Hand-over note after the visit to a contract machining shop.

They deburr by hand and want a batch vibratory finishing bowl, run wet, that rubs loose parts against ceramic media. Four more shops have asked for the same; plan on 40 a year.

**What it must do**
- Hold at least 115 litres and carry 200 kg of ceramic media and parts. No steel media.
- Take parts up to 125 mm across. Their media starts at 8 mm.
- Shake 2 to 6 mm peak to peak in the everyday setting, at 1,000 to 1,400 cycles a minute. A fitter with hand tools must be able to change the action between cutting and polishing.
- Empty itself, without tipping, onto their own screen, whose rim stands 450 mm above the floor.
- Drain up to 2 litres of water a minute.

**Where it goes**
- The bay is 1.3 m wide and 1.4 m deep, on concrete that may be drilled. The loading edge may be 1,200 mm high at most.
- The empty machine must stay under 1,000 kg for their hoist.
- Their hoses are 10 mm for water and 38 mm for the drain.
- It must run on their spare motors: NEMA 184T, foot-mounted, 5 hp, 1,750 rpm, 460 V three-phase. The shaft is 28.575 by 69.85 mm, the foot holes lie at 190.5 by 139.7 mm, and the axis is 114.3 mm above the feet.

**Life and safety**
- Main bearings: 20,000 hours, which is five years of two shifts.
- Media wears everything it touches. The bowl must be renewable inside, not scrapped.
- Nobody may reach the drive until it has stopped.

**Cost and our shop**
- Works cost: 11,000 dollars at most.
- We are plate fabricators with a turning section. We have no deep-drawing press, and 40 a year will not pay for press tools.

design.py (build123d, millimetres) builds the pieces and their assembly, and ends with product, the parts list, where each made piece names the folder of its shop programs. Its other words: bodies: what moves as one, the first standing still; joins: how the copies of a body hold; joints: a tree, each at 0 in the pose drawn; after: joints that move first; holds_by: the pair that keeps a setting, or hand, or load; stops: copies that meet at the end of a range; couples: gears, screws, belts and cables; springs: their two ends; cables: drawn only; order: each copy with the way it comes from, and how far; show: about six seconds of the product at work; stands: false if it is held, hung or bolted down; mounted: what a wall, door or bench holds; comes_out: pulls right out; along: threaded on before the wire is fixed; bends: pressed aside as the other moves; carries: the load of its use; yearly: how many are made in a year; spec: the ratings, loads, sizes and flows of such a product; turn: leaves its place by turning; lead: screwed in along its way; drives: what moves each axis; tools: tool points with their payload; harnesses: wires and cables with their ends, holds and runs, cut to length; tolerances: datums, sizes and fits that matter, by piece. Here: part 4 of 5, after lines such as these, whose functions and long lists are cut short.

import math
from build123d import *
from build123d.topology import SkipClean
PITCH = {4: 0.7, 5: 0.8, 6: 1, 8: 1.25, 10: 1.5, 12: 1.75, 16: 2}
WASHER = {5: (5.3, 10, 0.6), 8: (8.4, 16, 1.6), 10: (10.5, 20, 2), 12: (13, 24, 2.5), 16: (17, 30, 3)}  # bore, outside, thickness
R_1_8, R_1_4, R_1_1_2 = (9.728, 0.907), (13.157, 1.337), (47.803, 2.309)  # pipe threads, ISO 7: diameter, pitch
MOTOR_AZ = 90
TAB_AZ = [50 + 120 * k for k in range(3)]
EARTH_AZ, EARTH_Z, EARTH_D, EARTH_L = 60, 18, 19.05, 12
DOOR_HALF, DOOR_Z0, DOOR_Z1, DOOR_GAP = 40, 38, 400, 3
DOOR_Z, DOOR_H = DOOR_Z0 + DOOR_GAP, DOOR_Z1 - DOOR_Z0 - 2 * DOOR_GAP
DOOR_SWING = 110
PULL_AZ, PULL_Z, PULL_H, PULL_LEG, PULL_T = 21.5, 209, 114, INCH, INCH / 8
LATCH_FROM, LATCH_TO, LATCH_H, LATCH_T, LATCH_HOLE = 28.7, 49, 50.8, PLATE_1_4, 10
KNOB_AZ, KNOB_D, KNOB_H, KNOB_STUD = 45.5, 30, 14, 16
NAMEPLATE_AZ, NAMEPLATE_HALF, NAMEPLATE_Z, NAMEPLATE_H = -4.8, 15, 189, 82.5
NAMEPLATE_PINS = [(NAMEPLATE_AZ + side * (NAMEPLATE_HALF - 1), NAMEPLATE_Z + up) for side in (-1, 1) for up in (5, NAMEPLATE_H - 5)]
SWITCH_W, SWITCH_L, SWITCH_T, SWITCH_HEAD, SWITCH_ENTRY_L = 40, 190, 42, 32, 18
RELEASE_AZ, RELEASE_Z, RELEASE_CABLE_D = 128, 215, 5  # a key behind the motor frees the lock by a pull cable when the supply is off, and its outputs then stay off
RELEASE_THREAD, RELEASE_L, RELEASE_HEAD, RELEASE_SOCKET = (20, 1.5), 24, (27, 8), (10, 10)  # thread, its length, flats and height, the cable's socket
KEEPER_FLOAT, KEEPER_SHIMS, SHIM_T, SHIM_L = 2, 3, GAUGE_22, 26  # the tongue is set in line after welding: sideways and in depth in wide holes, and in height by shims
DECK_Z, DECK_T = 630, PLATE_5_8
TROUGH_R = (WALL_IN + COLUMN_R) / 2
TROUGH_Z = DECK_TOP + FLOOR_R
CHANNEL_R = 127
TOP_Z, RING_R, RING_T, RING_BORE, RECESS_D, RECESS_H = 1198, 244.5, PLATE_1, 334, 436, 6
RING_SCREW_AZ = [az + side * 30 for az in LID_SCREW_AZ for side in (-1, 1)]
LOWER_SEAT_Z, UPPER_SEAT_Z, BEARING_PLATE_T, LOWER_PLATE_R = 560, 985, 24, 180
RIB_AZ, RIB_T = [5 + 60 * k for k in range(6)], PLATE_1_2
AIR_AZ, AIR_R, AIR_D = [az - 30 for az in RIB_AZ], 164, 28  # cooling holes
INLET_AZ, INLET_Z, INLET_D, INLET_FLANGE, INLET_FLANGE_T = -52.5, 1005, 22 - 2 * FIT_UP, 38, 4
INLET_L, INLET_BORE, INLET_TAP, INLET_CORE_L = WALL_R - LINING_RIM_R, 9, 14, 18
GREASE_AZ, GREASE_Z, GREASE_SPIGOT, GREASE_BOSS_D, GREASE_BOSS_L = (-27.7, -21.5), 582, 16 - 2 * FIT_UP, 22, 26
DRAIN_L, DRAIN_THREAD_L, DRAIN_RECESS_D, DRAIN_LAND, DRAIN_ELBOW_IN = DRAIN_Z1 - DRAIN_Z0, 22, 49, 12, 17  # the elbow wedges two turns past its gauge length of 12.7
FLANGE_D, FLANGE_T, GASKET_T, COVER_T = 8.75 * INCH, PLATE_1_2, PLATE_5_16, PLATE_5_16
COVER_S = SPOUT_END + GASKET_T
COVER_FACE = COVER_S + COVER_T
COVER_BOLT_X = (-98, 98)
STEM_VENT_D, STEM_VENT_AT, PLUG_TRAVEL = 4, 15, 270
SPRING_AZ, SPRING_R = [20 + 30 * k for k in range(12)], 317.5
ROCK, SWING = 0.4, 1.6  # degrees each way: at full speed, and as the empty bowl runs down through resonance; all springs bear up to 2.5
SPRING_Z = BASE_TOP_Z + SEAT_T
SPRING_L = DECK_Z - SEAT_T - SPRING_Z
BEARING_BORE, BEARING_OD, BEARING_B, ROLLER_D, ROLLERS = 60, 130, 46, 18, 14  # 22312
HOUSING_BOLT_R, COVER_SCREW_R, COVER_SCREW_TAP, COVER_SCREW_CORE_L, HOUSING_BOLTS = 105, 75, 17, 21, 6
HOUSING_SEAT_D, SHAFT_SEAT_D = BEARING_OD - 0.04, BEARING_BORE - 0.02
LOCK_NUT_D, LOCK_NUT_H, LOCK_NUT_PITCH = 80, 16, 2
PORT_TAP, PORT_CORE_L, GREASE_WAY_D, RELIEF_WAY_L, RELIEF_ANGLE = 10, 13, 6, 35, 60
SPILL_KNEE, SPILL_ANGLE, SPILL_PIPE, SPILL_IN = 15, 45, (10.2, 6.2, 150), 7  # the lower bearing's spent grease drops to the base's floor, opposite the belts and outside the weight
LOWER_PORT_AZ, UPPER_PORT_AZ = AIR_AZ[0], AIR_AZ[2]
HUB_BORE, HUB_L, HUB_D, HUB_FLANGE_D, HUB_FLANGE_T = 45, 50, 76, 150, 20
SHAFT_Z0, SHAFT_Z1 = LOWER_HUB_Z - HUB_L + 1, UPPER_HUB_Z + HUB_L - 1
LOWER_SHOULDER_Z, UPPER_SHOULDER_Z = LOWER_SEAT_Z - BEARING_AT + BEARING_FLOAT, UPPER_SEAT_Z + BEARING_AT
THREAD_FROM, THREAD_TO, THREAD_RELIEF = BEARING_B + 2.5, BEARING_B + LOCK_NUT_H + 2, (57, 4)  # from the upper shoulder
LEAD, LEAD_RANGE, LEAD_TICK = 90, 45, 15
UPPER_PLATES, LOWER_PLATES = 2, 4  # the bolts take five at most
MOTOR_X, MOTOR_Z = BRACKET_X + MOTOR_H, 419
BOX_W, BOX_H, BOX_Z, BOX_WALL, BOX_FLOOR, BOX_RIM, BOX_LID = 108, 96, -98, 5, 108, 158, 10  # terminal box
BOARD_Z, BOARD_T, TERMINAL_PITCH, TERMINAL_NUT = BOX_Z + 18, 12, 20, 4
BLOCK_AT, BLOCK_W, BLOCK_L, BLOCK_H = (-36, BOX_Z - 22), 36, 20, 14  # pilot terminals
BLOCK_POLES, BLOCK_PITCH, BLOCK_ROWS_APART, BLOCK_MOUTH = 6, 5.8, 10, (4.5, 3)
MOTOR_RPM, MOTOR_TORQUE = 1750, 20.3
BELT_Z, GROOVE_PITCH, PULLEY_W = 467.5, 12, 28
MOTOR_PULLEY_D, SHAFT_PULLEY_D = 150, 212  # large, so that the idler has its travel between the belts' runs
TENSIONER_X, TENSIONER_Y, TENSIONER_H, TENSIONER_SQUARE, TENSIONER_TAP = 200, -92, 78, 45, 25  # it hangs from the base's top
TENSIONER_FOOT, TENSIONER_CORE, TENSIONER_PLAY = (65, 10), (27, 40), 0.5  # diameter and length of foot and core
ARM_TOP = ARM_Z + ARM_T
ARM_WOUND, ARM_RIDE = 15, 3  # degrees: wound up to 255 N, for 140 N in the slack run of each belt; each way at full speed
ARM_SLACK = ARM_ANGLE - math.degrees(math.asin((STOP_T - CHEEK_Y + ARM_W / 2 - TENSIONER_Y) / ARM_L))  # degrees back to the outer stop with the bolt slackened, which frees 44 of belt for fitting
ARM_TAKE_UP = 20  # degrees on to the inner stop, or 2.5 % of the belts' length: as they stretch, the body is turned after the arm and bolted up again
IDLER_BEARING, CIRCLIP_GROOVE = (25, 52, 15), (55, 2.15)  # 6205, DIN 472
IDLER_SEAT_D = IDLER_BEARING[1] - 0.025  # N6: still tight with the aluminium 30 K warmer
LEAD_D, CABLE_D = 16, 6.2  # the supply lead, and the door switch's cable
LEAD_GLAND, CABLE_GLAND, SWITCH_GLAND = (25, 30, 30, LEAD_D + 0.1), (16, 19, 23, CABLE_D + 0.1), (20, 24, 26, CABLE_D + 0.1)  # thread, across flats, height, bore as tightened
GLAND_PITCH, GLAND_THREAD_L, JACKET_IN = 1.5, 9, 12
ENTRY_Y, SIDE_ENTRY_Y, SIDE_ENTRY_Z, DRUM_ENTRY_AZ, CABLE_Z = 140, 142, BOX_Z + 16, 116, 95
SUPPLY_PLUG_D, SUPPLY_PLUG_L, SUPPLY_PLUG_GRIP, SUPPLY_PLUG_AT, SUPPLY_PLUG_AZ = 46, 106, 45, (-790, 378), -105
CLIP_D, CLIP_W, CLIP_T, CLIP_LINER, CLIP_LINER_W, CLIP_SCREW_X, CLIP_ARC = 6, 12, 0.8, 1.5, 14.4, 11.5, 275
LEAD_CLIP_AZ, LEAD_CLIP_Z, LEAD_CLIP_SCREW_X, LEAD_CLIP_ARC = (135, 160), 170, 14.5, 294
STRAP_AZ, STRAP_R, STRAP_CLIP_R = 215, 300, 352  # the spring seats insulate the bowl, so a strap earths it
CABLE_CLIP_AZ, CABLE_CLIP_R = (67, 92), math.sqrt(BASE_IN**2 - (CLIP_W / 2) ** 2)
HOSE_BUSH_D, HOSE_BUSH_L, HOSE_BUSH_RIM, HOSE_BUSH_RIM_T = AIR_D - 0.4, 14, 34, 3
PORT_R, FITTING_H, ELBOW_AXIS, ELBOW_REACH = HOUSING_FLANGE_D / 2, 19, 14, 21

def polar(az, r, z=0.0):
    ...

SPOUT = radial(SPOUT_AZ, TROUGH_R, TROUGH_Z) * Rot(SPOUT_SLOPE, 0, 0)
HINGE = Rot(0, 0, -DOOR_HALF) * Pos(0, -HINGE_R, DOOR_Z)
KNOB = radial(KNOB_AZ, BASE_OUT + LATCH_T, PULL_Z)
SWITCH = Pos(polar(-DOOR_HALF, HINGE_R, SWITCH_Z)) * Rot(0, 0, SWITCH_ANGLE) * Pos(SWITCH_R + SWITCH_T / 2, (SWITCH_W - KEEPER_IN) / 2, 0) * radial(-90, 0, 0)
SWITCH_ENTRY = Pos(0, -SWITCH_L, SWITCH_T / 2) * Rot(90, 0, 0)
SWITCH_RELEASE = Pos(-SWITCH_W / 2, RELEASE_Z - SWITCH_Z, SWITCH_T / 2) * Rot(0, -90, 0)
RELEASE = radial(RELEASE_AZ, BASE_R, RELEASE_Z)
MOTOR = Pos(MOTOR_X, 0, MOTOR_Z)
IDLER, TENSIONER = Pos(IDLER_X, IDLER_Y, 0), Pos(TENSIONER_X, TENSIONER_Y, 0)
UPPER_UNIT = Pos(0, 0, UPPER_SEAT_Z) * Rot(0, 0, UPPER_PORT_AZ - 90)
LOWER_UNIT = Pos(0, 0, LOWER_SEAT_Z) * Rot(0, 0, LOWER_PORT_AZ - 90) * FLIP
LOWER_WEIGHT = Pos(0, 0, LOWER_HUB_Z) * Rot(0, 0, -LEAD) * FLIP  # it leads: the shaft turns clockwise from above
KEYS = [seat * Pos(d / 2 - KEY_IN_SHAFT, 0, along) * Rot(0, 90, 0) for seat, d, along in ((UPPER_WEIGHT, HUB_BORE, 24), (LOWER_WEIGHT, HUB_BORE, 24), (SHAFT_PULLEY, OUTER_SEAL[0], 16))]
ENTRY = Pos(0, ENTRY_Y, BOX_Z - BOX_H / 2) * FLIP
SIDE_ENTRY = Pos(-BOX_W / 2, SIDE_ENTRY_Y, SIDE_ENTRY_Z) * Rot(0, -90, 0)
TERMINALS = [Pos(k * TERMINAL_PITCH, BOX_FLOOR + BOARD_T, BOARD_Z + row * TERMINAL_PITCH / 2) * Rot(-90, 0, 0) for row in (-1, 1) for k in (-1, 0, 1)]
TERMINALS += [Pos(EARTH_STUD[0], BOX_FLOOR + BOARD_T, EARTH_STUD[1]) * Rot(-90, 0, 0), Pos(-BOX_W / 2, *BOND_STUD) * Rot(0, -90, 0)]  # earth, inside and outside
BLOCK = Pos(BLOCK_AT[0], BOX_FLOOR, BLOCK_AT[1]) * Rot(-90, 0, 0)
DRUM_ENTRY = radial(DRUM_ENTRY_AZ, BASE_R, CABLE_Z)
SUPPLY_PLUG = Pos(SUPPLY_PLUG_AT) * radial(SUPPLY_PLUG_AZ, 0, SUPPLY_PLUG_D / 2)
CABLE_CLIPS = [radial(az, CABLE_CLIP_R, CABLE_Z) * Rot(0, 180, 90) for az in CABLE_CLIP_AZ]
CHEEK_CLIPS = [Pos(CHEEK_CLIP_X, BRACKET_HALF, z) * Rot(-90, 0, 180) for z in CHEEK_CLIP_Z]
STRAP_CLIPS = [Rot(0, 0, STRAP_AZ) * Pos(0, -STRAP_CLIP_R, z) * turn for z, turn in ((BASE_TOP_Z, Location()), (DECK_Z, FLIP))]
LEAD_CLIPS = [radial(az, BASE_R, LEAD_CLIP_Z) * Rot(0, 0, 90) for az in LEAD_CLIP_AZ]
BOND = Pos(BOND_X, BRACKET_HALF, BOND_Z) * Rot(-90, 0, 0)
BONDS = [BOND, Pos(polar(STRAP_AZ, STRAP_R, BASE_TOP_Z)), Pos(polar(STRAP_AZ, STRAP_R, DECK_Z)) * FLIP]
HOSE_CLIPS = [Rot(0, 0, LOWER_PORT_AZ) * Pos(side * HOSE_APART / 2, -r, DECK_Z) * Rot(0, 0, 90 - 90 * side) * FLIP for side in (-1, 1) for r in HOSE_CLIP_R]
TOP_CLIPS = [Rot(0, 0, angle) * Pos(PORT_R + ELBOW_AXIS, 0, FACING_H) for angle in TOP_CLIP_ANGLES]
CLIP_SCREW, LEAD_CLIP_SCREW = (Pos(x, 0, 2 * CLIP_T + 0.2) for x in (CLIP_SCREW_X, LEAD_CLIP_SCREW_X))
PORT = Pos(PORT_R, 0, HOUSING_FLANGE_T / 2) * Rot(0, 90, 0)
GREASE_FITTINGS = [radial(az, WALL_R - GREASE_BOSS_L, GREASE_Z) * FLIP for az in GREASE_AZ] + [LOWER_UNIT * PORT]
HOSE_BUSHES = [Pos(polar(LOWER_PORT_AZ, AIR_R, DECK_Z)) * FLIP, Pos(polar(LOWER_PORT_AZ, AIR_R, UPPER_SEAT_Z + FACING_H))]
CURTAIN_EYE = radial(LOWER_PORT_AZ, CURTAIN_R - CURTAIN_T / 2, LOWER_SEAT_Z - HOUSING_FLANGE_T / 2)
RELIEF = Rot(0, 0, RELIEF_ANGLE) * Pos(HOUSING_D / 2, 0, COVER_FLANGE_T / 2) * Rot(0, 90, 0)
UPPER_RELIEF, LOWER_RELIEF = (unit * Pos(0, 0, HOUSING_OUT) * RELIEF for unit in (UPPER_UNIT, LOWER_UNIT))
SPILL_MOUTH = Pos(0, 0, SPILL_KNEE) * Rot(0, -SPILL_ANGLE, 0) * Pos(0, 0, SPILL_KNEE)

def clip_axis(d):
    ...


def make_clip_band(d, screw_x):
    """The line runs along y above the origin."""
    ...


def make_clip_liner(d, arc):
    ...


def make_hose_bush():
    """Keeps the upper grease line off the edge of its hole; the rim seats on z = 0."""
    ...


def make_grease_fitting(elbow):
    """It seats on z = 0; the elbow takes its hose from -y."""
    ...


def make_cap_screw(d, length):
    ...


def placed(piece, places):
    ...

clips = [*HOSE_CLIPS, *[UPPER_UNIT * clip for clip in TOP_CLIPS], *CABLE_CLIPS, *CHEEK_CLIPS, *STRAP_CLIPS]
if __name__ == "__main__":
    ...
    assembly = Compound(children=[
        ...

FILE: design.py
        *placed(make_clip_band(LEAD_D, LEAD_CLIP_SCREW_X), LEAD_CLIPS),  # Lead clip band
        *placed(make_clip_liner(LEAD_D, LEAD_CLIP_ARC), LEAD_CLIPS),  # Lead clip liner
        *placed(make_cap_screw(5, 10), [*[clip * CLIP_SCREW for clip in clips], *[clip * LEAD_CLIP_SCREW for clip in LEAD_CLIPS]]),  # Clip screw, thread lock
        *placed(make_grease_fitting(False), GREASE_FITTINGS),  # Grease fitting
        UPPER_UNIT * PORT * make_grease_fitting(True),  # Grease elbow-1
        *placed(make_hose_bush(), HOSE_BUSHES),  # Hose bush
    ])


# The product

PAINT, URETHANE, STEEL, ALUMINIUM = "#eef0e8 paint", "#6f6063 rubber", "mild steel S235", "aluminium 5052-H32"
MOTOR_UNIT = "three-phase motor NEMA 184T, TEFC, 3.7 kW (5 hp), 1750 rpm, 460 V 6.5 A, with thermal protector"
SWITCH_UNIT = "coded safety door switch 40 x 190, locking 1300 N, 24 V, two self-testing outputs, with cable release"
TENSIONER_UNIT = "rubber torsion belt tensioner, size 27, arm 130, 800 N at 30 degrees, M12"
ROLLER_BEARING = "spherical roller bearing 22312 VA405 for vibrating machines, clearance C4, hardened cage, 60 x 130 x 46, 310 kN"
HINGE_UNIT, KNOB_UNIT = "continuous weld-on hinge 44 x 2.3, 356 long, steel", "knurled knob 30, M8x16 stud with locking patch"
CLIP_UNIT, LEAD_CLIP_UNIT = "cushioned loop clamp 6 x 12, M5", "cushioned loop clamp 16 x 12, M5"
ABOVE, BELOW = [0, 0, 1], [0, 0, -1]
BELT_RATIO = SHAFT_PULLEY_D / MOTOR_PULLEY_D


def spot(place, x=0.0, y=0.0, z=0.0):
    return [round(v, 3) for v in (place * Pos(x, y, z)).position]


def way(place, x=0, y=0, z=1):
    return [round(v, 6) for v in (place * Pos(x, y, z)).position - place.position]


def outward(az):
    return list(polar(az, 1))


def some(name, first, last=None):
    """The copies 1 to first, or first to last."""
    return [f"{name}-{k}" for k in (range(first, last + 1) if last else range(1, first + 1))]


def one(*names):
    return [f"{name}-1" for name in names]


def thread(size, place, z0, z1, male=False):
    d, pitch = size if isinstance(size, tuple) else (size, PITCH[size])
    return {"male": male, "d": d, "pitch": pitch, "from": spot(place, z=z0), "to": spot(place, z=z1)}


def made(name, material=STEEL, finish=PAINT, **more):
    return {name: {"folder": name.split(",")[0].lower().replace(" ", "_"), "material": material, "finish": finish, **more}}


def unit(bought, material, finish, grams, **more):
    return {"bought": bought, "material": material, "finish": finish, "grams": grams, **more}


def put(copies, source=None, travel=None, **more):
    step = {"put": [copies] if isinstance(copies, str) else copies, **more}
    return {**step, "from": source, "travel": travel} if source else step


def group(name, steps, source=None, travel=None, **more):
    return [{"group": name, "steps": steps}, put(f"@{name}", source, travel, **more)]


def housing_steps(k, source, travel, on_the_bench):
    bolts = (HOUSING_BOLTS * (k - 1) + 1, HOUSING_BOLTS * k)
    aside = [put(f"Bearing housing-{k}"), put(f"Inner seal-{k}", source, 80), put([f"Roller bearing outer ring-{k}", f"Roller bearing inner ring-{k}"], source, 80), *on_the_bench]
    return [*group(f"housing {k}", aside, source, travel), put(some("Housing washer", *bolts), source, 250), put(some("Housing bolt, thread lock", *bolts), source, 250)]


def cover_steps(k, place, relief):
    aside = [put(f"Bearing cover-{k}"), put(f"Outer seal-{k}", way(place, z=-1), 40), put(relief, way(place * RELIEF), 20)]
    return [*group(f"cover {k}", aside, way(place), 250), put(some("Cover screw, thread lock", HOUSING_BOLTS * (k - 1) + 1, HOUSING_BOLTS * k), way(place), 250)]


def weight_steps(k, source, carrier, plates):
    pair = (2 * k - 1, 2 * k)
    return [put(f"Weight hub-{k}", source, 200), put(f"End washer-{k}", source, 200), put(f"End bolt, thread lock-{k}", source, 200),
            *group(f"weight {k}", [put(carrier), put(some("Weight bolt", *pair), [-v for v in source], 80), *[put(plate, source, 60) for plate in plates],
                                   put(some("Weight washer", *pair), source, 60), put(some("Weight nut", *pair), source, 60)], source, 200),
            put(some("Clamp washer", *pair), source, 200), put(some("Clamp bolt, thread lock", *pair), source, 200)]


def clip_steps(k, path):
    return [put([f"Clip band-{k}", f"Clip liner-{k}"], path=path), put(f"Clip screw, thread lock-{k}", path=path)]


def clip_hold(k, place, liner="Clip liner", d=CLIP_D):
    return {"by": f"{liner}-{k}", "at": spot(place, z=clip_axis(d)), "along": way(place, 0, 1, 0)}


def bond_end(k, out):
    return {"on": f"Earth bond screw-{k}", "by": "ring M5", "at": spot(BONDS[k - 1], z=WASHER[5][2]), "out": out, "row": way(BONDS[k - 1])}


def gland_hold(copy, place, gland):
    return {"by": copy, "at": spot(place, z=gland[2] / 2), "along": way(place)}


def bush_hold(k):
    return {"by": f"Hose bush-{k}", "at": spot(HOSE_BUSHES[k - 1], z=(HOSE_BUSH_RIM_T - HOSE_BUSH_L) / 2), "along": ABOVE}


def ring_end(k, out):
    place = MOTOR * TERMINALS[k - 1]
    return {"on": f"Motor terminal-{k}", "by": "ring M5", "at": spot(place, z=TERMINAL_NUT), "out": out, "row": way(place), "fitted_in_place": True}


def pilot_end(side, poles):
    """One row of the pilot terminals."""
    pins = {str(k): spot(MOTOR * BLOCK, side * BLOCK_ROWS_APART / 2, ((BLOCK_POLES + 1) / 2 - k) * BLOCK_PITCH, BLOCK_H) for k in poles}
    return {"on": "Motor pilot terminals-1", "by": "ferrule", "at": spot(MOTOR * BLOCK, side * BLOCK_ROWS_APART / 2, 0, BLOCK_H), "out": way(BLOCK), "row": ABOVE, "pins": pins}


def jacket_end(entry):
    return {"by": "strip", "at": spot(MOTOR * entry, z=-JACKET_IN), "along": way(entry, z=-1)}


def hose_end(k):
    return {"on": f"Grease fitting-{k}", "by": "fitting", "at": spot(GREASE_FITTINGS[k - 1], z=FITTING_H), "out": way(GREASE_FITTINGS[k - 1])}


def running(turns, start):
    steps = []
    for k in range(1, 4 * turns + 1):
        tilt, lean = (0, 1, 0, -1)[k % 4], (1, 0, -1, 0)[k % 4] * (k < 4 * turns)
        steps.append({"move": {"shaft": 360 * start + 90 * k, "bowl.tilt": ROCK * tilt, "bowl.lean": ROCK * lean, "arm": ARM_RIDE * tilt}, "seconds": 0.1, "steady": True})
    return steps


GREASE_HOSE = {"kind": "PA12 grease hose 6x3", "d": 6, "from": "nipple", "to": "bearing"}
# cores: net, where it ends in the motor's box, mm2, colour, amps
LEAD_CORES = [("L1", "u.1", 2.5, "black", 6.5), ("L2", "v.1", 2.5, "red", 6.5), ("L3", "w.1", 2.5, "blue", 6.5), ("PE", "pe.1", 2.5, "green-yellow", 0),
              ("HEAT", "pilot.1", 1, "violet", 0.1), ("+24V", "pilot.2", 1, "brown", 0.3), ("DOOR1", "pilot.3", 1, "white", 0.05), ("DOOR2", "pilot.4", 1, "grey", 0.05),
              ("0V", "pilot.5", 1, "pink", 0.5), ("UNLOCK", "pilot.6", 1, "orange", 0.4)]
SWITCH_CORES = [("+24V", "pilot.2", 0.5, "brown", 0.2), ("DOOR1", "pilot.3", 0.5, "white", 0.05), ("DOOR2", "pilot.4", 0.5, "black", 0.05), ("0V", "pilot.5", 0.5, "blue", 0.5),
                ("UNLOCK", "pilot.6", 0.5, "grey", 0.4)]
CHEEKS = one("Front cheek", "Rear cheek")
KNOB_OUT, NUT_OFF = 360 * 14, 360 * 14
UPPER_STACK, LOWER_STACK = some("Weight plate", UPPER_PLATES), some("Weight plate", UPPER_PLATES + 1, UPPER_PLATES + LOWER_PLATES)
FROM_SWITCH = [way(SWITCH, z=140), [0, 190, 0], [0, 0, 460]]  # out through the base's top
FROM_TENSIONER = [[0, 0, -2], [-240, 0, 0], [0, 60, 0], [0, 0, 250]]  # out of the notch, and up through the base's top
FROM_SPILL_PIPE = [way(LOWER_RELIEF * SPILL_MOUTH, z=15), [0, 40, 0], [0, 0, -230], [150, 0, 0], [0, -800, 0]]
DOOR = [*one("Door", "Hinge door leaf", "Door pull", "Latch tab", "Nameplate", "Serial tag", "Tongue shelf", "Tongue nut plate", "Door switch tongue"),
        *some("Tongue shim", KEEPER_SHIMS), *some("Nameplate pin", 4), *some("Tongue screw, thread lock", 2)]
DOOR_OPEN = {copy: [-400, -150, 0] for copy in DOOR}  # it swings there on its hinge
SPOUT_OUT, SPOUT_IN = way(SPOUT), way(SPOUT, z=-1)

product = {
    "name": "Vibratory finishing bowl",
    "yearly": 40,
    "pieces": {
        **made("Base drum"), **made("Base floor"), **made("Base top"), **made("Anchor tab"), **made("Front cheek"), **made("Rear cheek"), **made("Motor plate"), **made("Bracket shelf"),
        **made("Switch bracket"), **made("Earth boss"), **made("Door"), **made("Door pull"), **made("Latch tab"), **made("Tongue shelf"),
        **made("Tongue shim", "stainless steel 304", "stainless steel"), **made("Tongue nut plate", finish="zinc steel"),
        **made("Nameplate", ALUMINIUM, "#1d2a2e paint"), **made("Serial tag", ALUMINIUM, "#7d8a86 paint"), **made("Warning sign", ALUMINIUM, "#e0b020 paint"),
        **made("Spring", "spring steel", "dark grey paint"), **made("Spring seat", "rubber PU", URETHANE), **made("Seat sleeve", finish="zinc steel"),
        **made("Drive curtain", "rubber NBR", "black rubber"), **made("Hose bush", "cast polyurethane", URETHANE),
        **made("Outer wall"), **made("Channel floor"), **made("Deck"), **made("Column"), **made("Drive tube"), **made("Upper bearing plate"), **made("Lower bearing plate"),
        **made("Rib"), **made("Column flange"), **made("Column ring"), **made("Lining", "cast polyurethane", URETHANE), **made("Lid"), **made("Vent screen", finish="#5a4f4a paint"),
        **made("Inlet boss", "stainless steel 304L", threads=[thread(R_1_4, Location(), INLET_FLANGE_T, INLET_FLANGE_T - INLET_TAP)]),
        **made("Drain coupling", "stainless steel 304L", threads=[thread(R_1_1_2, Location(), 0, DRAIN_THREAD_L)]), **made("Strainer", "cast polyurethane", URETHANE),
        **made("Grease boss", threads=[thread(R_1_8, Location(), 0, -GREASE_BOSS_L)]),
        **made("Spout"), **made("Spout flange", threads=[thread(10, Pos(x, 0, 0), 0, FLANGE_T) for x in COVER_BOLT_X]),
        **made("Gasket", "rubber NBR", "black rubber"), **made("Cover spacer", finish="zinc steel"), **made("Spout cover"), **made("Cover handle"), **made("Plug stem"), **made("Plug disc"),
        **made("Plug head", "cast polyurethane", URETHANE),
        **made("Shaft", "alloy steel 42CrMo4", "ground steel", threads=[thread((BEARING_BORE, LOCK_NUT_PITCH), Pos(0, 0, UPPER_SHOULDER_Z - SHAFT_Z0), THREAD_FROM, THREAD_TO, True)]),
        **made("Bearing cover", "ductile iron", "grey paint", threads=[thread(R_1_8, RELIEF, 0, -PORT_TAP)]),
        **made("Bearing housing", "ductile iron", "grey paint", threads=[thread(R_1_8, PORT, 0, -PORT_TAP)]),
        **made("Weight hub", "steel C45", "blackened steel"), **made("End washer", finish="blackened steel"),
        **made("Upper weight carrier", finish="blackened steel"), **made("Lower weight carrier", finish="blackened steel"), **made("Weight plate", finish="blackened steel"),
        **made("Idler spindle", "steel C45", "blackened steel"), **made("Idler spacer", "steel C45", "blackened steel"), **made("Idler wheel", "aluminium 6061-T6", "grey anodised aluminium"),
        **made("Guard band"), **made("Guard top"), **made("Guard floor"), **made("Guard tongue"), **made("Guard collar"), **made("Tongue collar"), **made("Arm stop"),
        "Motor case": unit(MOTOR_UNIT, "cast iron", PAINT, 33000, threads=[thread((gland[0], GLAND_PITCH), entry, -BOX_WALL, 0) for gland, entry in ((LEAD_GLAND, ENTRY), (CABLE_GLAND, SIDE_ENTRY))]),
        "Motor cowl": unit(MOTOR_UNIT, "mild steel", PAINT, 1200),
        "Motor rotor": unit(MOTOR_UNIT, "steel C45", "steel", 10000),
        "Motor terminal board": unit(MOTOR_UNIT, "bakelite", "black plastic", 45),
        "Motor terminal": unit(MOTOR_UNIT, "brass", "brass", 4),
        "Motor pilot terminals": unit(MOTOR_UNIT, "pa6", "white plastic", 8),
        "Motor star link": unit(MOTOR_UNIT, "brass", "brass", 4),
        "Motor box lid": unit(MOTOR_UNIT, "cast iron", PAINT, 330),
        "Motor pulley": unit("V-pulley for taper bush 1610, SPZ 150 x 2", "cast iron", "blackened steel", 2000),
        "Motor taper bush": unit("taper bush 1610, bore 1 1/8 in", "cast iron", "blackened steel", 300),
        "Shaft pulley": unit("V-pulley for taper bush 2012, SPZ 212 x 2", "cast iron", "blackened steel", 3700),
        "Shaft taper bush": unit("taper bush 2012, bore 50", "cast iron", "blackened steel", 380),
        "Belt": unit("V-belt SPZ 1612, 10 x 8, matched set", "rubber", "black rubber", 115, flexible=True),
        "Tensioner body": unit(TENSIONER_UNIT, "mild steel", "blue paint", 950, threads=[thread(12, Location(), 0, TENSIONER_TAP)]),
        "Tensioner arm": unit(TENSIONER_UNIT, "mild steel", "blue paint", 750),
        "Roller bearing outer ring": unit(ROLLER_BEARING, "bearing steel 100Cr6", "ground steel", 1240),
        "Roller bearing inner ring": unit(ROLLER_BEARING, "bearing steel 100Cr6", "ground steel", 1860),
        "Inner seal": unit("rotary shaft seal 75 x 95 x 10, type A, nbr", "rubber", "black rubber", 58),
        "Outer seal": unit("rotary shaft seal 50 x 72 x 8, type A, nbr", "rubber", "black rubber", 35),
        "Lock nut": unit("precision lock nut M60 x 2, 80 x 16, radial screws", "alloy steel 42CrMo4", "blackened steel", 260, threads=[thread((BEARING_BORE, LOCK_NUT_PITCH), Location(), 0, LOCK_NUT_H)]),
        "Key": unit("parallel key DIN6885 A 14 x 9 x 36, steel C45", "steel C45", "bright steel", 32),
        "Idler bearing outer ring": {"bought": "BEARING 6205"},  # 6205-2RS C3: sealed, and with play for the tight seat
        "Idler bearing inner ring": {"bought": "BEARING 6205"},
        "Circlip": unit("bore circlip DIN 472 52 x 2, groove 55 x 2.15", "spring steel", "blackened spring steel", 9, flexible=True),
        "Shaft circlip": unit("shaft circlip DIN 471 60 x 2, groove 57 x 2.15", "spring steel", "blackened spring steel", 13, flexible=True),
        "Creep O-ring": {"bought": "ORING 55x3"},
        "Plug wiper": unit("pneumatic piston U-ring 150 x 135 x 10, lip wiper, nbr 70 Shore A", "rubber", "black rubber", 24),
        "Curtain clamp": unit("worm-drive hose clip DIN 3017, 360 to 380, band 12, stainless", "stainless steel 304", "stainless steel", 105),

        "Grease relief valve": unit("grease relief valve R1/8, brass, opens at 0.3 bar", "brass", "brass", 8, threads=[thread(R_1_8, Location(), -SPILL_IN, 0, True)]),
        "Spill elbow": unit("45 degree street elbow R1/8, brass", "brass", "brass", 28, threads=[thread(R_1_8, Location(), -SPILL_IN, 0, True), thread(R_1_8, SPILL_MOUTH, -PORT_TAP, 0)]),
        "Spill pipe": unit("barrel nipple R1/8 x 150, galvanised steel", "zinc steel", "zinc steel", 60, threads=[thread(R_1_8, Location(), 0, PORT_TAP, True)]),
        "Hinge jamb leaf": unit(HINGE_UNIT, "mild steel", PAINT, 290),
        "Hinge door leaf": unit(HINGE_UNIT, "mild steel", PAINT, 190),
        "Door knob": unit(KNOB_UNIT, "pa6, glass-filled", "black plastic", 13),
        "Door knob stud": unit(KNOB_UNIT, "zinc steel", "zinc steel", 13, threads=[thread(8, Location(), 0, -KNOB_STUD, True)]),
        "Nameplate pin": unit("grooved pin 2.5 x 6, round head, steel, ISO 8746", "mild steel", "zinc steel", 0.335),
        "Door switch": unit(SWITCH_UNIT, "pa6-gf30", "red plastic", 500, threads=[thread((SWITCH_GLAND[0], GLAND_PITCH), SWITCH_ENTRY, -SWITCH_ENTRY_L, 0)]),
        "Door switch tongue": unit(SWITCH_UNIT, "stainless steel", "steel", 22),
        "Door release": unit("key-operated auxiliary release M20 x 1.5, with pull cable", "brass", "nickel", 100, threads=[thread(RELEASE_THREAD, Location(), -RELEASE_L, 0, True)]),
        "Inlet elbow": unit("square bar-stock elbow fitting R1/4, barb for hose 10 mm, brass", "brass", PAINT, 78, threads=[thread(R_1_4, Location(), 0, -10, True)]),
        "Drain elbow": unit("45 degree hose barb elbow, taper thread R1 1/2, hose 38 mm, polypropylene", "PP", "black plastic", 60, threads=[thread(R_1_1_2, Location(), 0, DRAIN_ELBOW_IN, True)]),
        "Grease nipple": unit("cone-head lubricating nipple R1/8, hexagon 11", "zinc steel", "zinc steel", 6, threads=[thread(R_1_8, Location(), -5.5, 0, True)]),
        "Grease fitting": unit("high-pressure push-in connector R1/8, 6 mm tube, 80 bar", "brass", "nickel", 15, threads=[thread(R_1_8, Location(), -6, 0, True)]),
        "Grease elbow": unit("high-pressure push-in swivel elbow R1/8, 6 mm tube, 80 bar", "brass", "nickel", 24, threads=[thread(R_1_8, Location(), -6, 0, True)]),
        "Lead gland": unit("liquid-tight cord grip M25 x 1.5, for 9 to 17 mm", "pa6", "grey plastic", 19, threads=[thread((LEAD_GLAND[0], GLAND_PITCH), Location(), -GLAND_THREAD_L, 0, True)]),
        "Cable gland": unit("liquid-tight cord grip M16 x 1.5, for 5 to 7 mm", "pa6", "grey plastic", 7, threads=[thread((CABLE_GLAND[0], GLAND_PITCH), Location(), -GLAND_THREAD_L, 0, True)]),
        "Switch gland": unit("liquid-tight cord grip M20 x 1.5, for 5 to 9 mm", "pa6", "grey plastic", 12, threads=[thread((SWITCH_GLAND[0], GLAND_PITCH), Location(), -GLAND_THREAD_L, 0, True)]),
        "Supply plug": unit("M40 hybrid power plug, 3 + PE + 6 pilot contacts, 630 V 30 A", "zinc", "nickel", 330),
        "Clip band": unit(CLIP_UNIT, "zinc steel", "zinc steel", 4.4),
        "Clip liner": unit(CLIP_UNIT, "rubber", "black rubber", 0.7, flexible=True),
        "Lead clip band": unit(LEAD_CLIP_UNIT, "zinc steel", "zinc steel", 6.8),
        "Lead clip liner": unit(LEAD_CLIP_UNIT, "rubber", "black rubber", 1.7, flexible=True),
        "Clip screw, thread lock": {"bought": "ISO4762 M5x10"},
        "Earth lock washer": unit("serrated lock washer DIN 6798 A 5.3 x 10 x 0.6", "spring steel", "zinc steel", 0.26),
        "Earth bond screw": {"bought": "ISO4762 M5x10"},
        "Earth screw": {"bought": "ISO4017 M6x10", "finish": PAINT},
        "Switch screw, thread lock": {"bought": "ISO4762 M5x50"},
        "Tongue screw, thread lock": {"bought": "ISO4762 M4x16"},
        "Seat washer": {"bought": "ISO7089 M10"},
        "Seat bolt, thread lock": {"bought": "ISO4017 M10x25"},
        "Lid screw, thread lock": {"bought": "ISO4017 M6x16"},
        "Cover bolt, thread lock": {"bought": "ISO4017 M10x50"},
        "Cover washer": {"bought": "ISO7089 M10"},
        "Cover nut": {"bought": "ISO7040 M10"},
        "Housing washer": {"bought": "ISO7089 M16"},
        "Housing bolt, thread lock": {"bought": "ISO4017 M16x45"},
        "Cover screw, thread lock": {"bought": "ISO4762 M8x30"},
        "Ring screw, thread lock": {"bought": "ISO10642 M8x35"},
        "End bolt, thread lock": {"bought": "ISO4017 M16x40"},
        "Clamp washer": {"bought": "ISO7089 M16"},
        "Clamp bolt, thread lock": {"bought": "ISO4017 M16x40"},
        "Weight bolt": {"bought": "ISO4017 M16x80"},
        "Weight washer": {"bought": "ISO7089 M16"},
        "Weight nut": {"bought": "ISO7040 M16"},
        "Motor washer": {"bought": "ISO7089 M10", "finish": PAINT},
        "Motor bolt, thread lock": {"bought": "ISO4017 M10x25", "finish": PAINT},
        "Tensioner washer": {"bought": "ISO7089 M12"},
        "Tensioner bolt, thread lock": {"bought": "ISO4017 M12x40"},
        "Idler bolt, thread lock": {"bought": "ISO4017 M12x30"},
        "Guard washer": {"bought": "ISO7089 M8"},
        "Guard screw, thread lock": {"bought": "ISO4017 M8x16"},
    },
    "bodies": {
        "base": one("Base drum"),  # with the belts, which run, and the tensioner's body, which is set with a spanner and bolted fast
        "bowl": [*one("Outer wall", "Channel floor", "Deck", "Column", "Drive tube", "Upper bearing plate", "Lower bearing plate", "Column flange", "Column ring", "Lining", "Lid", "Inlet boss", "Inlet elbow",
                      "Drain coupling", "Strainer", "Drain elbow", "Spout", "Spout flange", "Drive curtain", "Curtain clamp", "Grease relief valve", "Spill elbow", "Spill pipe"),
                 "Earth lock washer-3", "Earth bond screw-3", *some("Hose bush", 2), *some("Ring screw, thread lock", len(RING_SCREW_AZ)),
                 *some("Rib", 6), *some("Vent screen", 2), "Warning sign-3", *some("Lid screw, thread lock", 3), *some("Grease boss", 2), *some("Grease nipple", 2), *some("Cover bolt, thread lock", 2),
                 *some("Grease fitting", 3), "Grease elbow-1", *some("Clip band", 6), *some("Clip liner", 6), *some("Clip screw, thread lock", 6), "Clip band-12", "Clip liner-12", "Clip screw, thread lock-12",
                 *some("Spring seat", 13, 24), *some("Seat sleeve", 13, 24), *some("Seat washer", 13, 24), *some("Seat bolt, thread lock", 13, 24),
                 *some("Bearing housing", 2), *some("Housing washer", 12), *some("Housing bolt, thread lock", 12), *some("Inner seal", 2), *some("Roller bearing outer ring", 2),
                 *some("Bearing cover", 2), *some("Outer seal", 2), *some("Cover screw, thread lock", 12)],
        "shaft": [*one("Shaft", "Upper weight carrier", "Shaft pulley", "Shaft taper bush", "Lock nut", "Shaft circlip", "Creep O-ring"), *some("Roller bearing inner ring", 2), *some("Key", 3), *some("Weight hub", 2),
                  *some("End washer", 2), *some("End bolt, thread lock", 2), *some("Clamp washer", 4), *some("Clamp bolt, thread lock", 4),
                  *UPPER_STACK, *some("Weight bolt", 2), *some("Weight washer", 2), *some("Weight nut", 2)],
        "lower weight": ["Lower weight carrier-1", *LOWER_STACK, *some("Weight bolt", 3, 4), *some("Weight washer", 3, 4), *some("Weight nut", 3, 4)],
        "rotor": one("Motor rotor", "Motor pulley", "Motor taper bush"),
        "arm": [*one("Tensioner arm", "Idler bolt, thread lock", "Idler spindle", "Idler spacer"), *some("Idler bearing inner ring", 2)],
        "idler": [*one("Idler wheel", "Circlip"), *some("Idler bearing outer ring", 2)],
        "door": DOOR,
        "knob": one("Door knob", "Door knob stud"),
        "plug": [*one("Spout cover", "Gasket", "Cover handle", "Plug stem", "Plug disc", "Plug head", "Plug wiper"), *some("Cover spacer", 2), *some("Cover washer", 2)],  # the washers are loose once the nuts are off
        "left nut": ["Cover nut-1"],
        "right nut": ["Cover nut-2"],
    },
    "joins": [
        # MIG fillet welds; the vent screens are spot welded
        *[[copy, "Base drum-1", "weld"] for copy in (*one("Base floor", "Base top", "Bracket shelf", "Earth boss", "Switch bracket", "Hinge jamb leaf"), *some("Anchor tab", 3), *CHEEKS)],
        *[[cheek, copy, "weld"] for cheek in CHEEKS for copy in one("Motor plate", "Bracket shelf")], ["Rear cheek-1", "Base top-1", "weld"],
        ["Bracket shelf-1", "Motor plate-1", "weld"], ["Guard tongue-1", "Motor plate-1", "weld"], ["Tongue collar-1", "Guard tongue-1", "weld"],
        *[[stop, "Bracket shelf-1", "weld"] for stop in some("Arm stop", 2)],
        *[[copy, "Door-1", "weld"] for copy in one("Hinge door leaf", "Door pull", "Latch tab", "Tongue shelf")],
        *[[copy, "Drive tube-1", "weld"] for copy in one("Upper bearing plate", "Lower bearing plate", "Deck")],
        *[[copy, "Column-1", "weld"] for copy in one("Deck", "Upper bearing plate", "Channel floor", "Column flange")],
        *[[copy, "Outer wall-1", "weld"] for copy in (*one("Deck", "Channel floor", "Spout", "Inlet boss"), *some("Grease boss", 2))],
        *[[rib, copy, "weld"] for rib in some("Rib", 6) for copy in one("Deck", "Drive tube", "Outer wall", "Lower bearing plate")],
        *[["Drain coupling-1", copy, "weld"] for copy in one("Deck", "Channel floor")],
        *[["Spout-1", copy, "weld"] for copy in one("Spout flange", "Channel floor")],
        *[[screen, "Lid-1", "weld"] for screen in some("Vent screen", 2)],
        ["Cover handle-1", "Spout cover-1", "weld"], ["Plug stem-1", "Spout cover-1", "weld"], ["Plug disc-1", "Plug stem-1", "weld"],
        ["Guard top-1", "Guard band-1", "weld"], ["Guard floor-1", "Guard band-1", "weld"], ["Guard collar-1", "Guard floor-1", "weld"],
        # the lining has no glue: it bonds to the primed steel that it is cast on
        *[["Lining-1", copy, "glue"] for copy in one("Outer wall", "Channel floor", "Column", "Column flange", "Spout", "Inlet boss", "Drain coupling")],
        ["Plug head-1", "Plug disc-1", "overmould"], *[[copy, "Spout cover-1", "glue"] for copy in ("Gasket-1", *some("Cover spacer", 2))], ["Serial tag-1", "Door-1", "glue"],
        ["Warning sign-1", "Guard band-1", "glue"], ["Warning sign-2", "Guard band-1", "glue"], ["Warning sign-3", "Lid-1", "glue"],
        ["Strainer-1", "Drain coupling-1", "snap"], ["Hose bush-1", "Deck-1", "glue"], ["Hose bush-2", "Upper bearing plate-1", "glue"],
        ["Curtain clamp-1", "Drive curtain-1", "clamp"], ["Drive curtain-1", "Lower bearing plate-1", "clamp"],
        *[[pin, "Door-1", "press"] for pin in some("Nameplate pin", 4)],
        *[[f"{seal}-{k}", f"{seat}-{k}", "press"] for seal, seat in (("Inner seal", "Bearing housing"), ("Outer seal", "Bearing cover")) for k in (1, 2)],
        *[[f"Roller bearing outer ring-{k}", f"Bearing housing-{k}", "press"] for k in (1, 2)],
        ["Plug wiper-1", "Plug head-1", "press"], ["Creep O-ring-1", "Shaft-1", "press"],  # stretched into their grooves
        ["Creep O-ring-1", "Roller bearing inner ring-2", "press"],  # only the rubber grips: the ring slides along the shaft as that warms
        *[[ring, "Idler wheel-1", "press"] for ring in some("Idler bearing outer ring", 2)],
        # the taper bushes slide on, and their grub screws then wedge them tight between shaft and pulley
        ["Shaft taper bush-1", "Shaft-1", "press"], ["Shaft taper bush-1", "Shaft pulley-1", "press"],
        ["Motor taper bush-1", "Motor rotor-1", "press"], ["Motor taper bush-1", "Motor pulley-1", "press"],
    ],
    "joints": [
        # the bowl has no pivot: it floats on its springs, and also sinks 5 under the charge and orbits 3 each way, 13 in resonance
        {"name": "bowl", "type": "ball", "on": "base", "moves": "bowl", "at": [0, 0, SPRING_Z + SPRING_L / 2], "axis": ABOVE, "range": {"tilt": [-SWING, SWING], "lean": [-SWING, SWING], "turn": [-0.2, 0.2]}},
        {"name": "shaft", "type": "hinge", "on": "bowl", "moves": "shaft", "at": [0, 0, UPPER_SEAT_Z], "axis": BELOW},
        {"name": "lead", "type": "hinge", "on": "shaft", "moves": "lower weight", "at": spot(LOWER_WEIGHT, z=HUB_FLANGE_T), "axis": BELOW, "range": [-LEAD_RANGE, LEAD_RANGE],
         "holds_by": ["Clamp washer-3", "Lower weight carrier-1"]},  # it turns only with both its clamp bolts slackened
        {"name": "motor", "type": "hinge", "on": "base", "moves": "rotor", "at": spot(MOTOR), "axis": BELOW},
        # the arm's load is the belts' pull, against its rubber cords; it reaches its stops only as the tensioner's body is turned on its slackened bolt
        {"name": "arm", "type": "hinge", "on": "base", "moves": "arm", "at": spot(TENSIONER, z=ARM_TOP + TENSIONER_CORE[1] / 2), "axis": ABOVE, "range": [-ARM_SLACK, ARM_TAKE_UP], "holds_by": "load"},
        {"name": "idler", "type": "hinge", "on": "arm", "moves": "idler", "at": spot(IDLER, z=BELT_Z), "axis": BELOW},
        {"name": "knob", "type": "screw", "on": "base", "moves": "knob", "at": spot(KNOB), "axis": way(KNOB), "pitch": PITCH[8], "range": [0, KNOB_OUT], "comes_out": True},
        # the door also waits for the switch's solenoid to free its tongue
        {"name": "door", "type": "hinge", "on": "base", "moves": "door", "at": spot(HINGE, z=DOOR_H / 2), "axis": BELOW, "range": [0, DOOR_SWING], "after": {"knob": KNOB_OUT}, "holds_by": "hand"},
        *[{"name": nut, "type": "screw", "on": "bowl", "moves": nut, "at": spot(SPOUT, x, 0, COVER_FACE), "axis": SPOUT_OUT, "pitch": PITCH[10], "range": [0, NUT_OFF], "comes_out": True}
          for nut, x in zip(("left nut", "right nut"), COVER_BOLT_X)],
        {"name": "plug", "type": "slide", "on": "bowl", "moves": "plug", "at": spot(SPOUT, z=COVER_S), "axis": SPOUT_OUT, "range": [0, PLUG_TRAVEL], "comes_out": True,
         "after": {"left nut": NUT_OFF, "right nut": NUT_OFF}, "holds_by": ["Plug wiper-1", "Lining-1"]},
    ],
    "stops": [
        {"joint": "door", "at": 0, "between": ["Latch tab-1", "Base drum-1"]},
        {"joint": "plug", "at": 0, "between": ["Cover spacer-1", "Spout flange-1"]},
        *[{"joint": "arm", "at": at, "between": ["Tensioner arm-1", stop]} for at, stop in zip((-ARM_SLACK, ARM_TAKE_UP), some("Arm stop", 2))],
        *[{"joint": "lead", "at": side * LEAD_RANGE, "between": ["Lower weight carrier-1", "Clamp bolt, thread lock-3"]} for side in (-1, 1)],
    ],
    "couples": [
        {"follows": "motor", "drive": "shaft", "between": ["Motor pulley-1", "Shaft pulley-1"], "belt": "Belt-1"},
        {"follows": "idler", "drive": "shaft", "between": ["Idler wheel-1", "Shaft pulley-1"], "belt": "Belt-2", "crossed": True},
    ],
    "bends": [[belt, "Idler wheel-1"] for belt in some("Belt", 2)],
    "springs": [{"copy": f"Spring-{k}", "from": ["base", polar(az, SPRING_R, SPRING_Z)], "to": ["bowl", polar(az, SPRING_R, SPRING_Z + SPRING_L)]} for k, az in enumerate(SPRING_AZ, 1)],
    "drives": [{"joint": "shaft", "by": ["Motor case-1", "Motor rotor-1"], "rated": round(0.96 * MOTOR_TORQUE * BELT_RATIO), "peak": round(2.3 * MOTOR_TORQUE * BELT_RATIO),
                "speed": round(6 * MOTOR_RPM / BELT_RATIO), "brake": False}],
    "tools": [{"on": "Lining-1", "at": polar(az, TROUGH_R, TROUGH_Z - CHANNEL_R), "payload_kg": 57.5} for az in (0, 90, 180, 270)],
    "carries": [{"on": ["Lining-1"], "newtons": 2260}],
    # Supplies, both from a control panel that stands apart (disconnect, fuses, contactor, overload, timer, stop button), by the plug on the grey lead:
    #   460 V, three-phase, 60 Hz, 6.5 A: pins 1 to 3 and earth, four cores of 2.5 mm2, to the motor's terminals
    #   24 V d.c., 0.7 A, from pin 6, with its earthed 0 V on pin 9: six cores of 1 mm2, to the pilot terminals in the motor's box, and from there
    #     through the thermal protector in the motor's windings, which returns on pin 5
    #     by a five-core cable to the door switch: its two outputs, live only with the door shut and locked and each tested for shorts, return on pins 7 and 8
    #     its solenoid lies on 0 V, and frees the door when pin 10 goes live, 30 s after the stop
    #   The contactor drops when pin 5, 7 or 8 goes dead.
    "cables": [{"d": RELEASE_CABLE_D, "finish": "black plastic", "through": [["base", spot(RELEASE, z=-RELEASE_L - RELEASE_SOCKET[1]), way(RELEASE, z=-1)],
                                                                            ["base", spot(SWITCH * SWITCH_RELEASE, z=RELEASE_SOCKET[1]), way(SWITCH * SWITCH_RELEASE, z=-1)]]}],
    "harnesses": [
        {"name": "Supply lead", "after": "Supply plug-1",
         "ends": {"plug": {"on": "Supply plug-1", "drawn": "Supply plug-1", "by": "M40 10", "at": spot(SUPPLY_PLUG, z=SUPPLY_PLUG_GRIP), "out": way(SUPPLY_PLUG, z=-1), "fitted_in_place": True},
                  "jacket": jacket_end(ENTRY), "u": ring_end(1, BELOW), "v": ring_end(2, BELOW), "w": ring_end(3, BELOW), "pe": ring_end(7, [-0.6, 0, -0.8]), "pilot": pilot_end(1, range(1, BLOCK_POLES + 1))},
         "holds": {"entry": gland_hold("Lead gland-1", MOTOR * ENTRY, LEAD_GLAND), **{f"c{k}": clip_hold(k, clip, "Lead clip liner", LEAD_D) for k, clip in enumerate(LEAD_CLIPS, 1)}},
         "runs": [["entry", 400, [MOTOR_X - 60, ENTRY_Y + 30, LEAD_CLIP_Z - 40], "c1", 130, "c2", 968, "plug"],
                  ["entry", 27, "jacket"], ["jacket", 44, "u"], ["jacket", 38, "v"], ["jacket", 44, "w"], ["jacket", 58, "pe"], ["jacket", 46, "pilot"]],
         "cables": [{"kind": "10x2.5 grey cable 600 V", "d": LEAD_D, "from": "plug", "to": "jacket",
                     "cores": [[net, str(k), str(k), f"{colour} {size} mm2", amps] for k, (net, _, size, colour, amps) in enumerate(LEAD_CORES, 1)]}],
         "wires": [[net, f"jacket.{k}", end, f"{size} mm2 {colour} 600 V", amps] for k, (net, end, size, colour, amps) in enumerate(LEAD_CORES, 1)]},
        {"name": "Door switch cable", "after": "Supply plug-1",
         "ends": {"pilot": pilot_end(-1, range(2, BLOCK_POLES + 1)), "jacket": jacket_end(SIDE_ENTRY),
                  "switch": {"on": "Door switch-1", "by": "screw", "at": spot(SWITCH * SWITCH_ENTRY, z=-SWITCH_ENTRY_L), "out": BELOW, "row": way(SWITCH), "pitch": 4}},
         "holds": {"side": gland_hold("Cable gland-1", MOTOR * SIDE_ENTRY, CABLE_GLAND), "drum": gland_hold("Cable gland-2", DRUM_ENTRY, CABLE_GLAND),
                   "lock": gland_hold("Switch gland-1", SWITCH * SWITCH_ENTRY, SWITCH_GLAND), **{f"c{k}": clip_hold(k, clip) for k, clip in enumerate([*CABLE_CLIPS, *CHEEK_CLIPS], 7)}},
         "runs": [["jacket", 51, "pilot"], ["side", 23.5, "jacket"], ["side", 150, "c10", 115, "c9", 86, "drum", 135, "c8", 125, "c7", 150, "lock", 29, "switch"]],
         "cables": [{"kind": "5x0.5 cable 600 V", "d": CABLE_D, "from": "jacket", "to": "switch",
                     "cores": [[net, str(k), str(k), colour, amps] for k, (net, _, _, colour, amps) in enumerate(SWITCH_CORES, 1)]}],
         "wires": [[net, f"jacket.{k}", end, f"{size} mm2 {colour} 600 V", amps] for k, (net, end, size, colour, amps) in enumerate(SWITCH_CORES, 1)]},
        {"name": "Earth bond", "after": "Supply plug-1",
         "ends": {"motor": ring_end(8, BELOW), "base": bond_end(1, [1, 0, 0])},
         "runs": [["motor", 115, "base"]],
         "wires": [["PE", "motor.1", "base.1", "AWG10 green-yellow flex"]]},
        {"name": "Bowl earth strap", "after": "Clip screw, thread lock-12",
         "ends": {"base": bond_end(2, outward(STRAP_AZ)), "bowl": bond_end(3, outward(STRAP_AZ))},
         "holds": {f"c{k}": clip_hold(k, clip) for k, clip in enumerate(STRAP_CLIPS, 11)},
         "runs": [["base", 42, "c11", 190, "c12", 42, "bowl"]],
         "wires": [["PE", "base.1", "bowl.1", "10 mm2 green-yellow flex"]]},
        {"name": "Lower grease line", "after": "Clip screw, thread lock-4",
         "ends": {"nipple": hose_end(1), "bearing": hose_end(3)},
         "holds": {"outer": clip_hold(1, HOSE_CLIPS[0]), "inner": clip_hold(2, HOSE_CLIPS[1]), "curtain": {"by": "Drive curtain-1", "at": spot(CURTAIN_EYE), "along": way(CURTAIN_EYE)}},
         "runs": [["nipple", 120, "outer", 117, "inner", 130, "curtain", 38.3, "bearing"]],
         "cables": [GREASE_HOSE]},
        {"name": "Upper grease line", "after": "Clip screw, thread lock-4",
         "ends": {"nipple": hose_end(2), "bearing": {"on": "Grease elbow-1", "by": "fitting", "at": spot(UPPER_UNIT * PORT, 0, -ELBOW_REACH, ELBOW_AXIS), "out": way(UPPER_UNIT * PORT, 0, -1, 0)}},
         "holds": {"outer": clip_hold(3, HOSE_CLIPS[2]), "inner": clip_hold(4, HOSE_CLIPS[3]), "deck": bush_hold(1), "plate": bush_hold(2),
                   "far": clip_hold(5, UPPER_UNIT * TOP_CLIPS[0]), "near": clip_hold(6, UPPER_UNIT * TOP_CLIPS[1])},
         "runs": [["nipple", 120, "outer", 117, "inner", 145, polar(LOWER_PORT_AZ, AIR_R + 35, DECK_Z - 35), "deck", 360,
                   "plate", 150, polar(LOWER_PORT_AZ + 12, AIR_R - 5, UPPER_SEAT_Z + 38), "far", 86, "near", 93, "bearing"]],
         "cables": [GREASE_HOSE]},
    ],
    "stands": False,
    "mounted": some("Anchor tab", 3),  # it stands on its drum, and is bolted to the floor by these before it runs; the anchors belong to the site
    # the bearing seats are drawn at the middle of their fits
    "tolerances": {
        "Bearing housing": {"features": [{"at": [0, HOUSING_SEAT_D / 2, 0], "size": "JS6", "ra": 0.8}]},
        "Idler wheel": {"features": [{"at": [0, IDLER_SEAT_D / 2, IDLER_BEARING[2]], "size": "JS6", "ra": 0.8}]},
        "Shaft": {"features": [{"at": [0, SHAFT_SEAT_D / 2, z - SHAFT_Z0], "size": "js6"}
                               for z in (UPPER_SHOULDER_Z + BEARING_B / 2, LOWER_SHOULDER_Z - BEARING_B / 4, LOWER_SHOULDER_Z - 3 * BEARING_B / 4)]},
    },
    "order": [
        put("Base drum-1"), put("Base floor-1", BELOW, 30),  # the drum stands open at its seam until the floor is in
        *[put(f"Anchor tab-{k}", outward(az), 60) for k, az in enumerate(TAB_AZ, 1)],
        put("Earth boss-1", outward(EARTH_AZ), 60), put("Switch bracket-1", path=[way(SWITCH, z=40), [0, 0, 400]]),
        put(CHEEKS, outward(MOTOR_AZ), 60), put("Bracket shelf-1", outward(MOTOR_AZ), 130), put(some("Arm stop", 2), ABOVE, 100), put("Motor plate-1", outward(MOTOR_AZ), 40),
        put("Guard tongue-1", outward(MOTOR_AZ), 40), put("Tongue collar-1", BELOW, 20), put("Base top-1", ABOVE, 60),
        *group("door", [put("Door-1"), put("Door pull-1", outward(PULL_AZ), 40), put("Latch tab-1", outward(LATCH_FROM), 40), put("Tongue shelf-1", outward(180), 40)], outward(0), 160),
        put(one("Hinge jamb leaf", "Hinge door leaf"), outward(-DOOR_HALF), 40),
        *group("bowl", [
            put("Drive tube-1"), put("Deck-1", BELOW, 80), put("Upper bearing plate-1", ABOVE, 40), put("Lower bearing plate-1", BELOW, 40),
            *[put(f"Rib-{k}", outward(az), 400) for k, az in enumerate(RIB_AZ, 1)],
            put("Column-1", ABOVE, 350), put("Channel floor-1", ABOVE, 540), put("Column flange-1", ABOVE, 40),
            put("Outer wall-1", ABOVE, 650), put("Drain coupling-1", BELOW, 130),  # the wall goes on sprung open, and is strapped tight before its seam is welded
            put("Spout-1", SPOUT_OUT, 150), put("Spout flange-1", SPOUT_OUT, 30), put("Inlet boss-1", outward(INLET_AZ), 50),
            *[put(f"Grease boss-{k}", path=[polar(az, -20), [0, 0, -80]]) for k, az in enumerate(GREASE_AZ, 1)],
            put("Lining-1", in_place="poured"),
            # no spanner can swing in the column, so the shaft is locked in its upper bearing on the bench, and lowered in by the thread in its end
            *housing_steps(1, ABOVE, TOP_Z - SHAFT_Z0 + 10, [put("Shaft-1", BELOW, 180), put("Lock nut-1", ABOVE, 110), *cover_steps(1, UPPER_UNIT, "Grease relief valve-1"),
                                                            put("Grease elbow-1", way(UPPER_UNIT * PORT), 20), put("Creep O-ring-1", BELOW, 180)]),
            *housing_steps(2, BELOW, 300, [put("Grease fitting-3", way(LOWER_UNIT * PORT), 20)]), put("Shaft circlip-1", BELOW, 150), *cover_steps(2, LOWER_UNIT, "Spill elbow-1"),
            *clip_steps(5, [[0, 0, 250]]), *clip_steps(6, [[0, 0, 250]]),
            *[put(f"Grease fitting-{k}", path=[way(at, z=20), [0, 0, -220]]) for k, at in enumerate(GREASE_FITTINGS[:2], 1)],
            *[put(f"Hose bush-{k}", path=path) for k, path in ((1, [[0, 0, -20], polar(LOWER_PORT_AZ, 60), [0, 0, -100]]), (2, [[0, 0, 130], polar(LOWER_PORT_AZ, -40), [0, 0, 120]]))],
            put("Drive curtain-1", BELOW, 220), put("Curtain clamp-1", BELOW, 220),
            *[step for k in range(1, 5) for step in clip_steps(k, [[0, 0, -260]])],
            put("Key-3", path=[way(KEYS[2], z=20), [0, 0, -120]]), put("Shaft pulley-1", BELOW, 120), put("Shaft taper bush-1", BELOW, 120),
            put("Key-2", way(KEYS[1]), 30), *weight_steps(2, BELOW, "Lower weight carrier-1", LOWER_STACK),
            put("Key-1", path=[way(KEYS[0], z=20), [0, 0, 150]]), *weight_steps(1, ABOVE, "Upper weight carrier-1", UPPER_STACK),
            *[put(some(name, 13, 24), BELOW, 120) for name in ("Spring seat", "Seat sleeve", "Seat washer", "Seat bolt, thread lock")],
            put("Drain elbow-1", BELOW, 100), put("Strainer-1", ABOVE, 420), put("Inlet elbow-1", outward(INLET_AZ), 30),
            *[put(f"Grease nipple-{k}", outward(az), 20) for k, az in enumerate(GREASE_AZ, 1)],
            put(some("Cover bolt, thread lock", 2), SPOUT_IN, 50),
        ])[:1],
        put("Earth screw-1", outward(EARTH_AZ), 30),
        put(one("Nameplate", "Serial tag"), outward(NAMEPLATE_AZ), 40),
        *[put(f"Nameplate pin-{k}", outward(az), 20) for k, (az, _) in enumerate(NAMEPLATE_PINS, 1)],
        *[put(shim, path=[[0, 0, 15], *FROM_SWITCH]) for shim in some("Tongue shim", KEEPER_SHIMS)],
        *group("switch", [put(one("Door switch", "Door switch tongue")), put("Switch gland-1", BELOW, 20)], path=FROM_SWITCH),
        put(some("Switch screw, thread lock", 4), path=FROM_SWITCH), put("Tongue nut plate-1", path=[[0, 0, -5], *FROM_SWITCH]),
        put(some("Tongue screw, thread lock", 2), path=[[0, 0, 20], *FROM_SWITCH]),
        put("Door release-1", way(RELEASE), 50),
        *[step for k, az in enumerate(CABLE_CLIP_AZ, 7) for step in clip_steps(k, [polar(az, -200), [0, 0, 500]])], put("Cable gland-2", way(DRUM_ENTRY), 30),
        *clip_steps(9, [[0, 60, 0]]), *clip_steps(10, [[0, 60, 0]]), put("Earth lock washer-1", way(BOND), 30), put("Earth bond screw-1", way(BOND), 30),
        *group("tensioner", [put(one("Tensioner body", "Tensioner arm")), *group("idler", [
            put("Idler wheel-1"), put(["Idler bearing outer ring-2", "Idler bearing inner ring-2"], BELOW, 50), put(["Idler bearing outer ring-1", "Idler bearing inner ring-1"], BELOW, 50),
            put("Circlip-1", BELOW, 20), put("Idler spindle-1", ABOVE, 70), put("Idler spacer-1", BELOW, 30),
        ], ABOVE, 80), put("Idler bolt, thread lock-1", BELOW, 40)], path=FROM_TENSIONER),
        put("Tensioner washer-1", ABOVE, 20), put("Tensioner bolt, thread lock-1", ABOVE, 50),
        *[put(some(name, 12), ABOVE, 40) for name in ("Spring seat", "Seat sleeve", "Seat washer", "Seat bolt, thread lock", "Spring")],
        put("@bowl", path=[[0, 0, 30], [0, 30, 0], [0, 0, 300]]),
        put("Column ring-1", ABOVE, 40), put(some("Ring screw, thread lock", len(RING_SCREW_AZ)), ABOVE, 50),
        put("Spill pipe-1", path=FROM_SPILL_PIPE, aside=DOOR_OPEN),
        *[put(f"{name}-{k}", path=[way(BONDS[k - 1], z=15), polar(STRAP_AZ, 80), [0, 0, -150]]) for k in (2, 3) for name in ("Earth lock washer", "Earth bond screw")],
        *[step for k, clip in enumerate(STRAP_CLIPS, 11) for step in clip_steps(k, [way(clip, z=15), polar(STRAP_AZ, 40), [0, 0, -150]])],
        *[put(copies, outward(az), 40) for k, az in enumerate(LEAD_CLIP_AZ, 1) for copies in ([f"Lead clip band-{k}", f"Lead clip liner-{k}"], f"Clip screw, thread lock-{12 + k}")],
        put([*one("Motor case", "Motor cowl", "Motor rotor", "Motor terminal board", "Motor pilot terminals", "Motor star link"), *some("Motor terminal", len(TERMINALS))], outward(MOTOR_AZ), 60),
        *[put(some(name, *pair), path=[[out, 0, 0], [0, side * 100, 0]]) for pair, side in (((1, 2), -1), ((3, 4), 1)) for name, out in (("Motor washer", 5), ("Motor bolt, thread lock", 26))],
        put("Lead gland-1", BELOW, 30), put("Cable gland-1", path=[[-12, 0, 0], [0, 80, 0]]), put("Supply plug-1", ABOVE, 60), put("Motor box lid-1", [0, 1, 0], 40),
        put("Motor pulley-1", path=[[0, 0, 42], [200, 0, 0]]), put("Motor taper bush-1", path=[[0, 0, 35], [200, 0, 0]]),
        # endless: fed in through the notch, looped under the lower weight and laid into the grooves, with the tensioner's arm back on its outer stop
        put(some("Belt", 2), in_place="wound"),
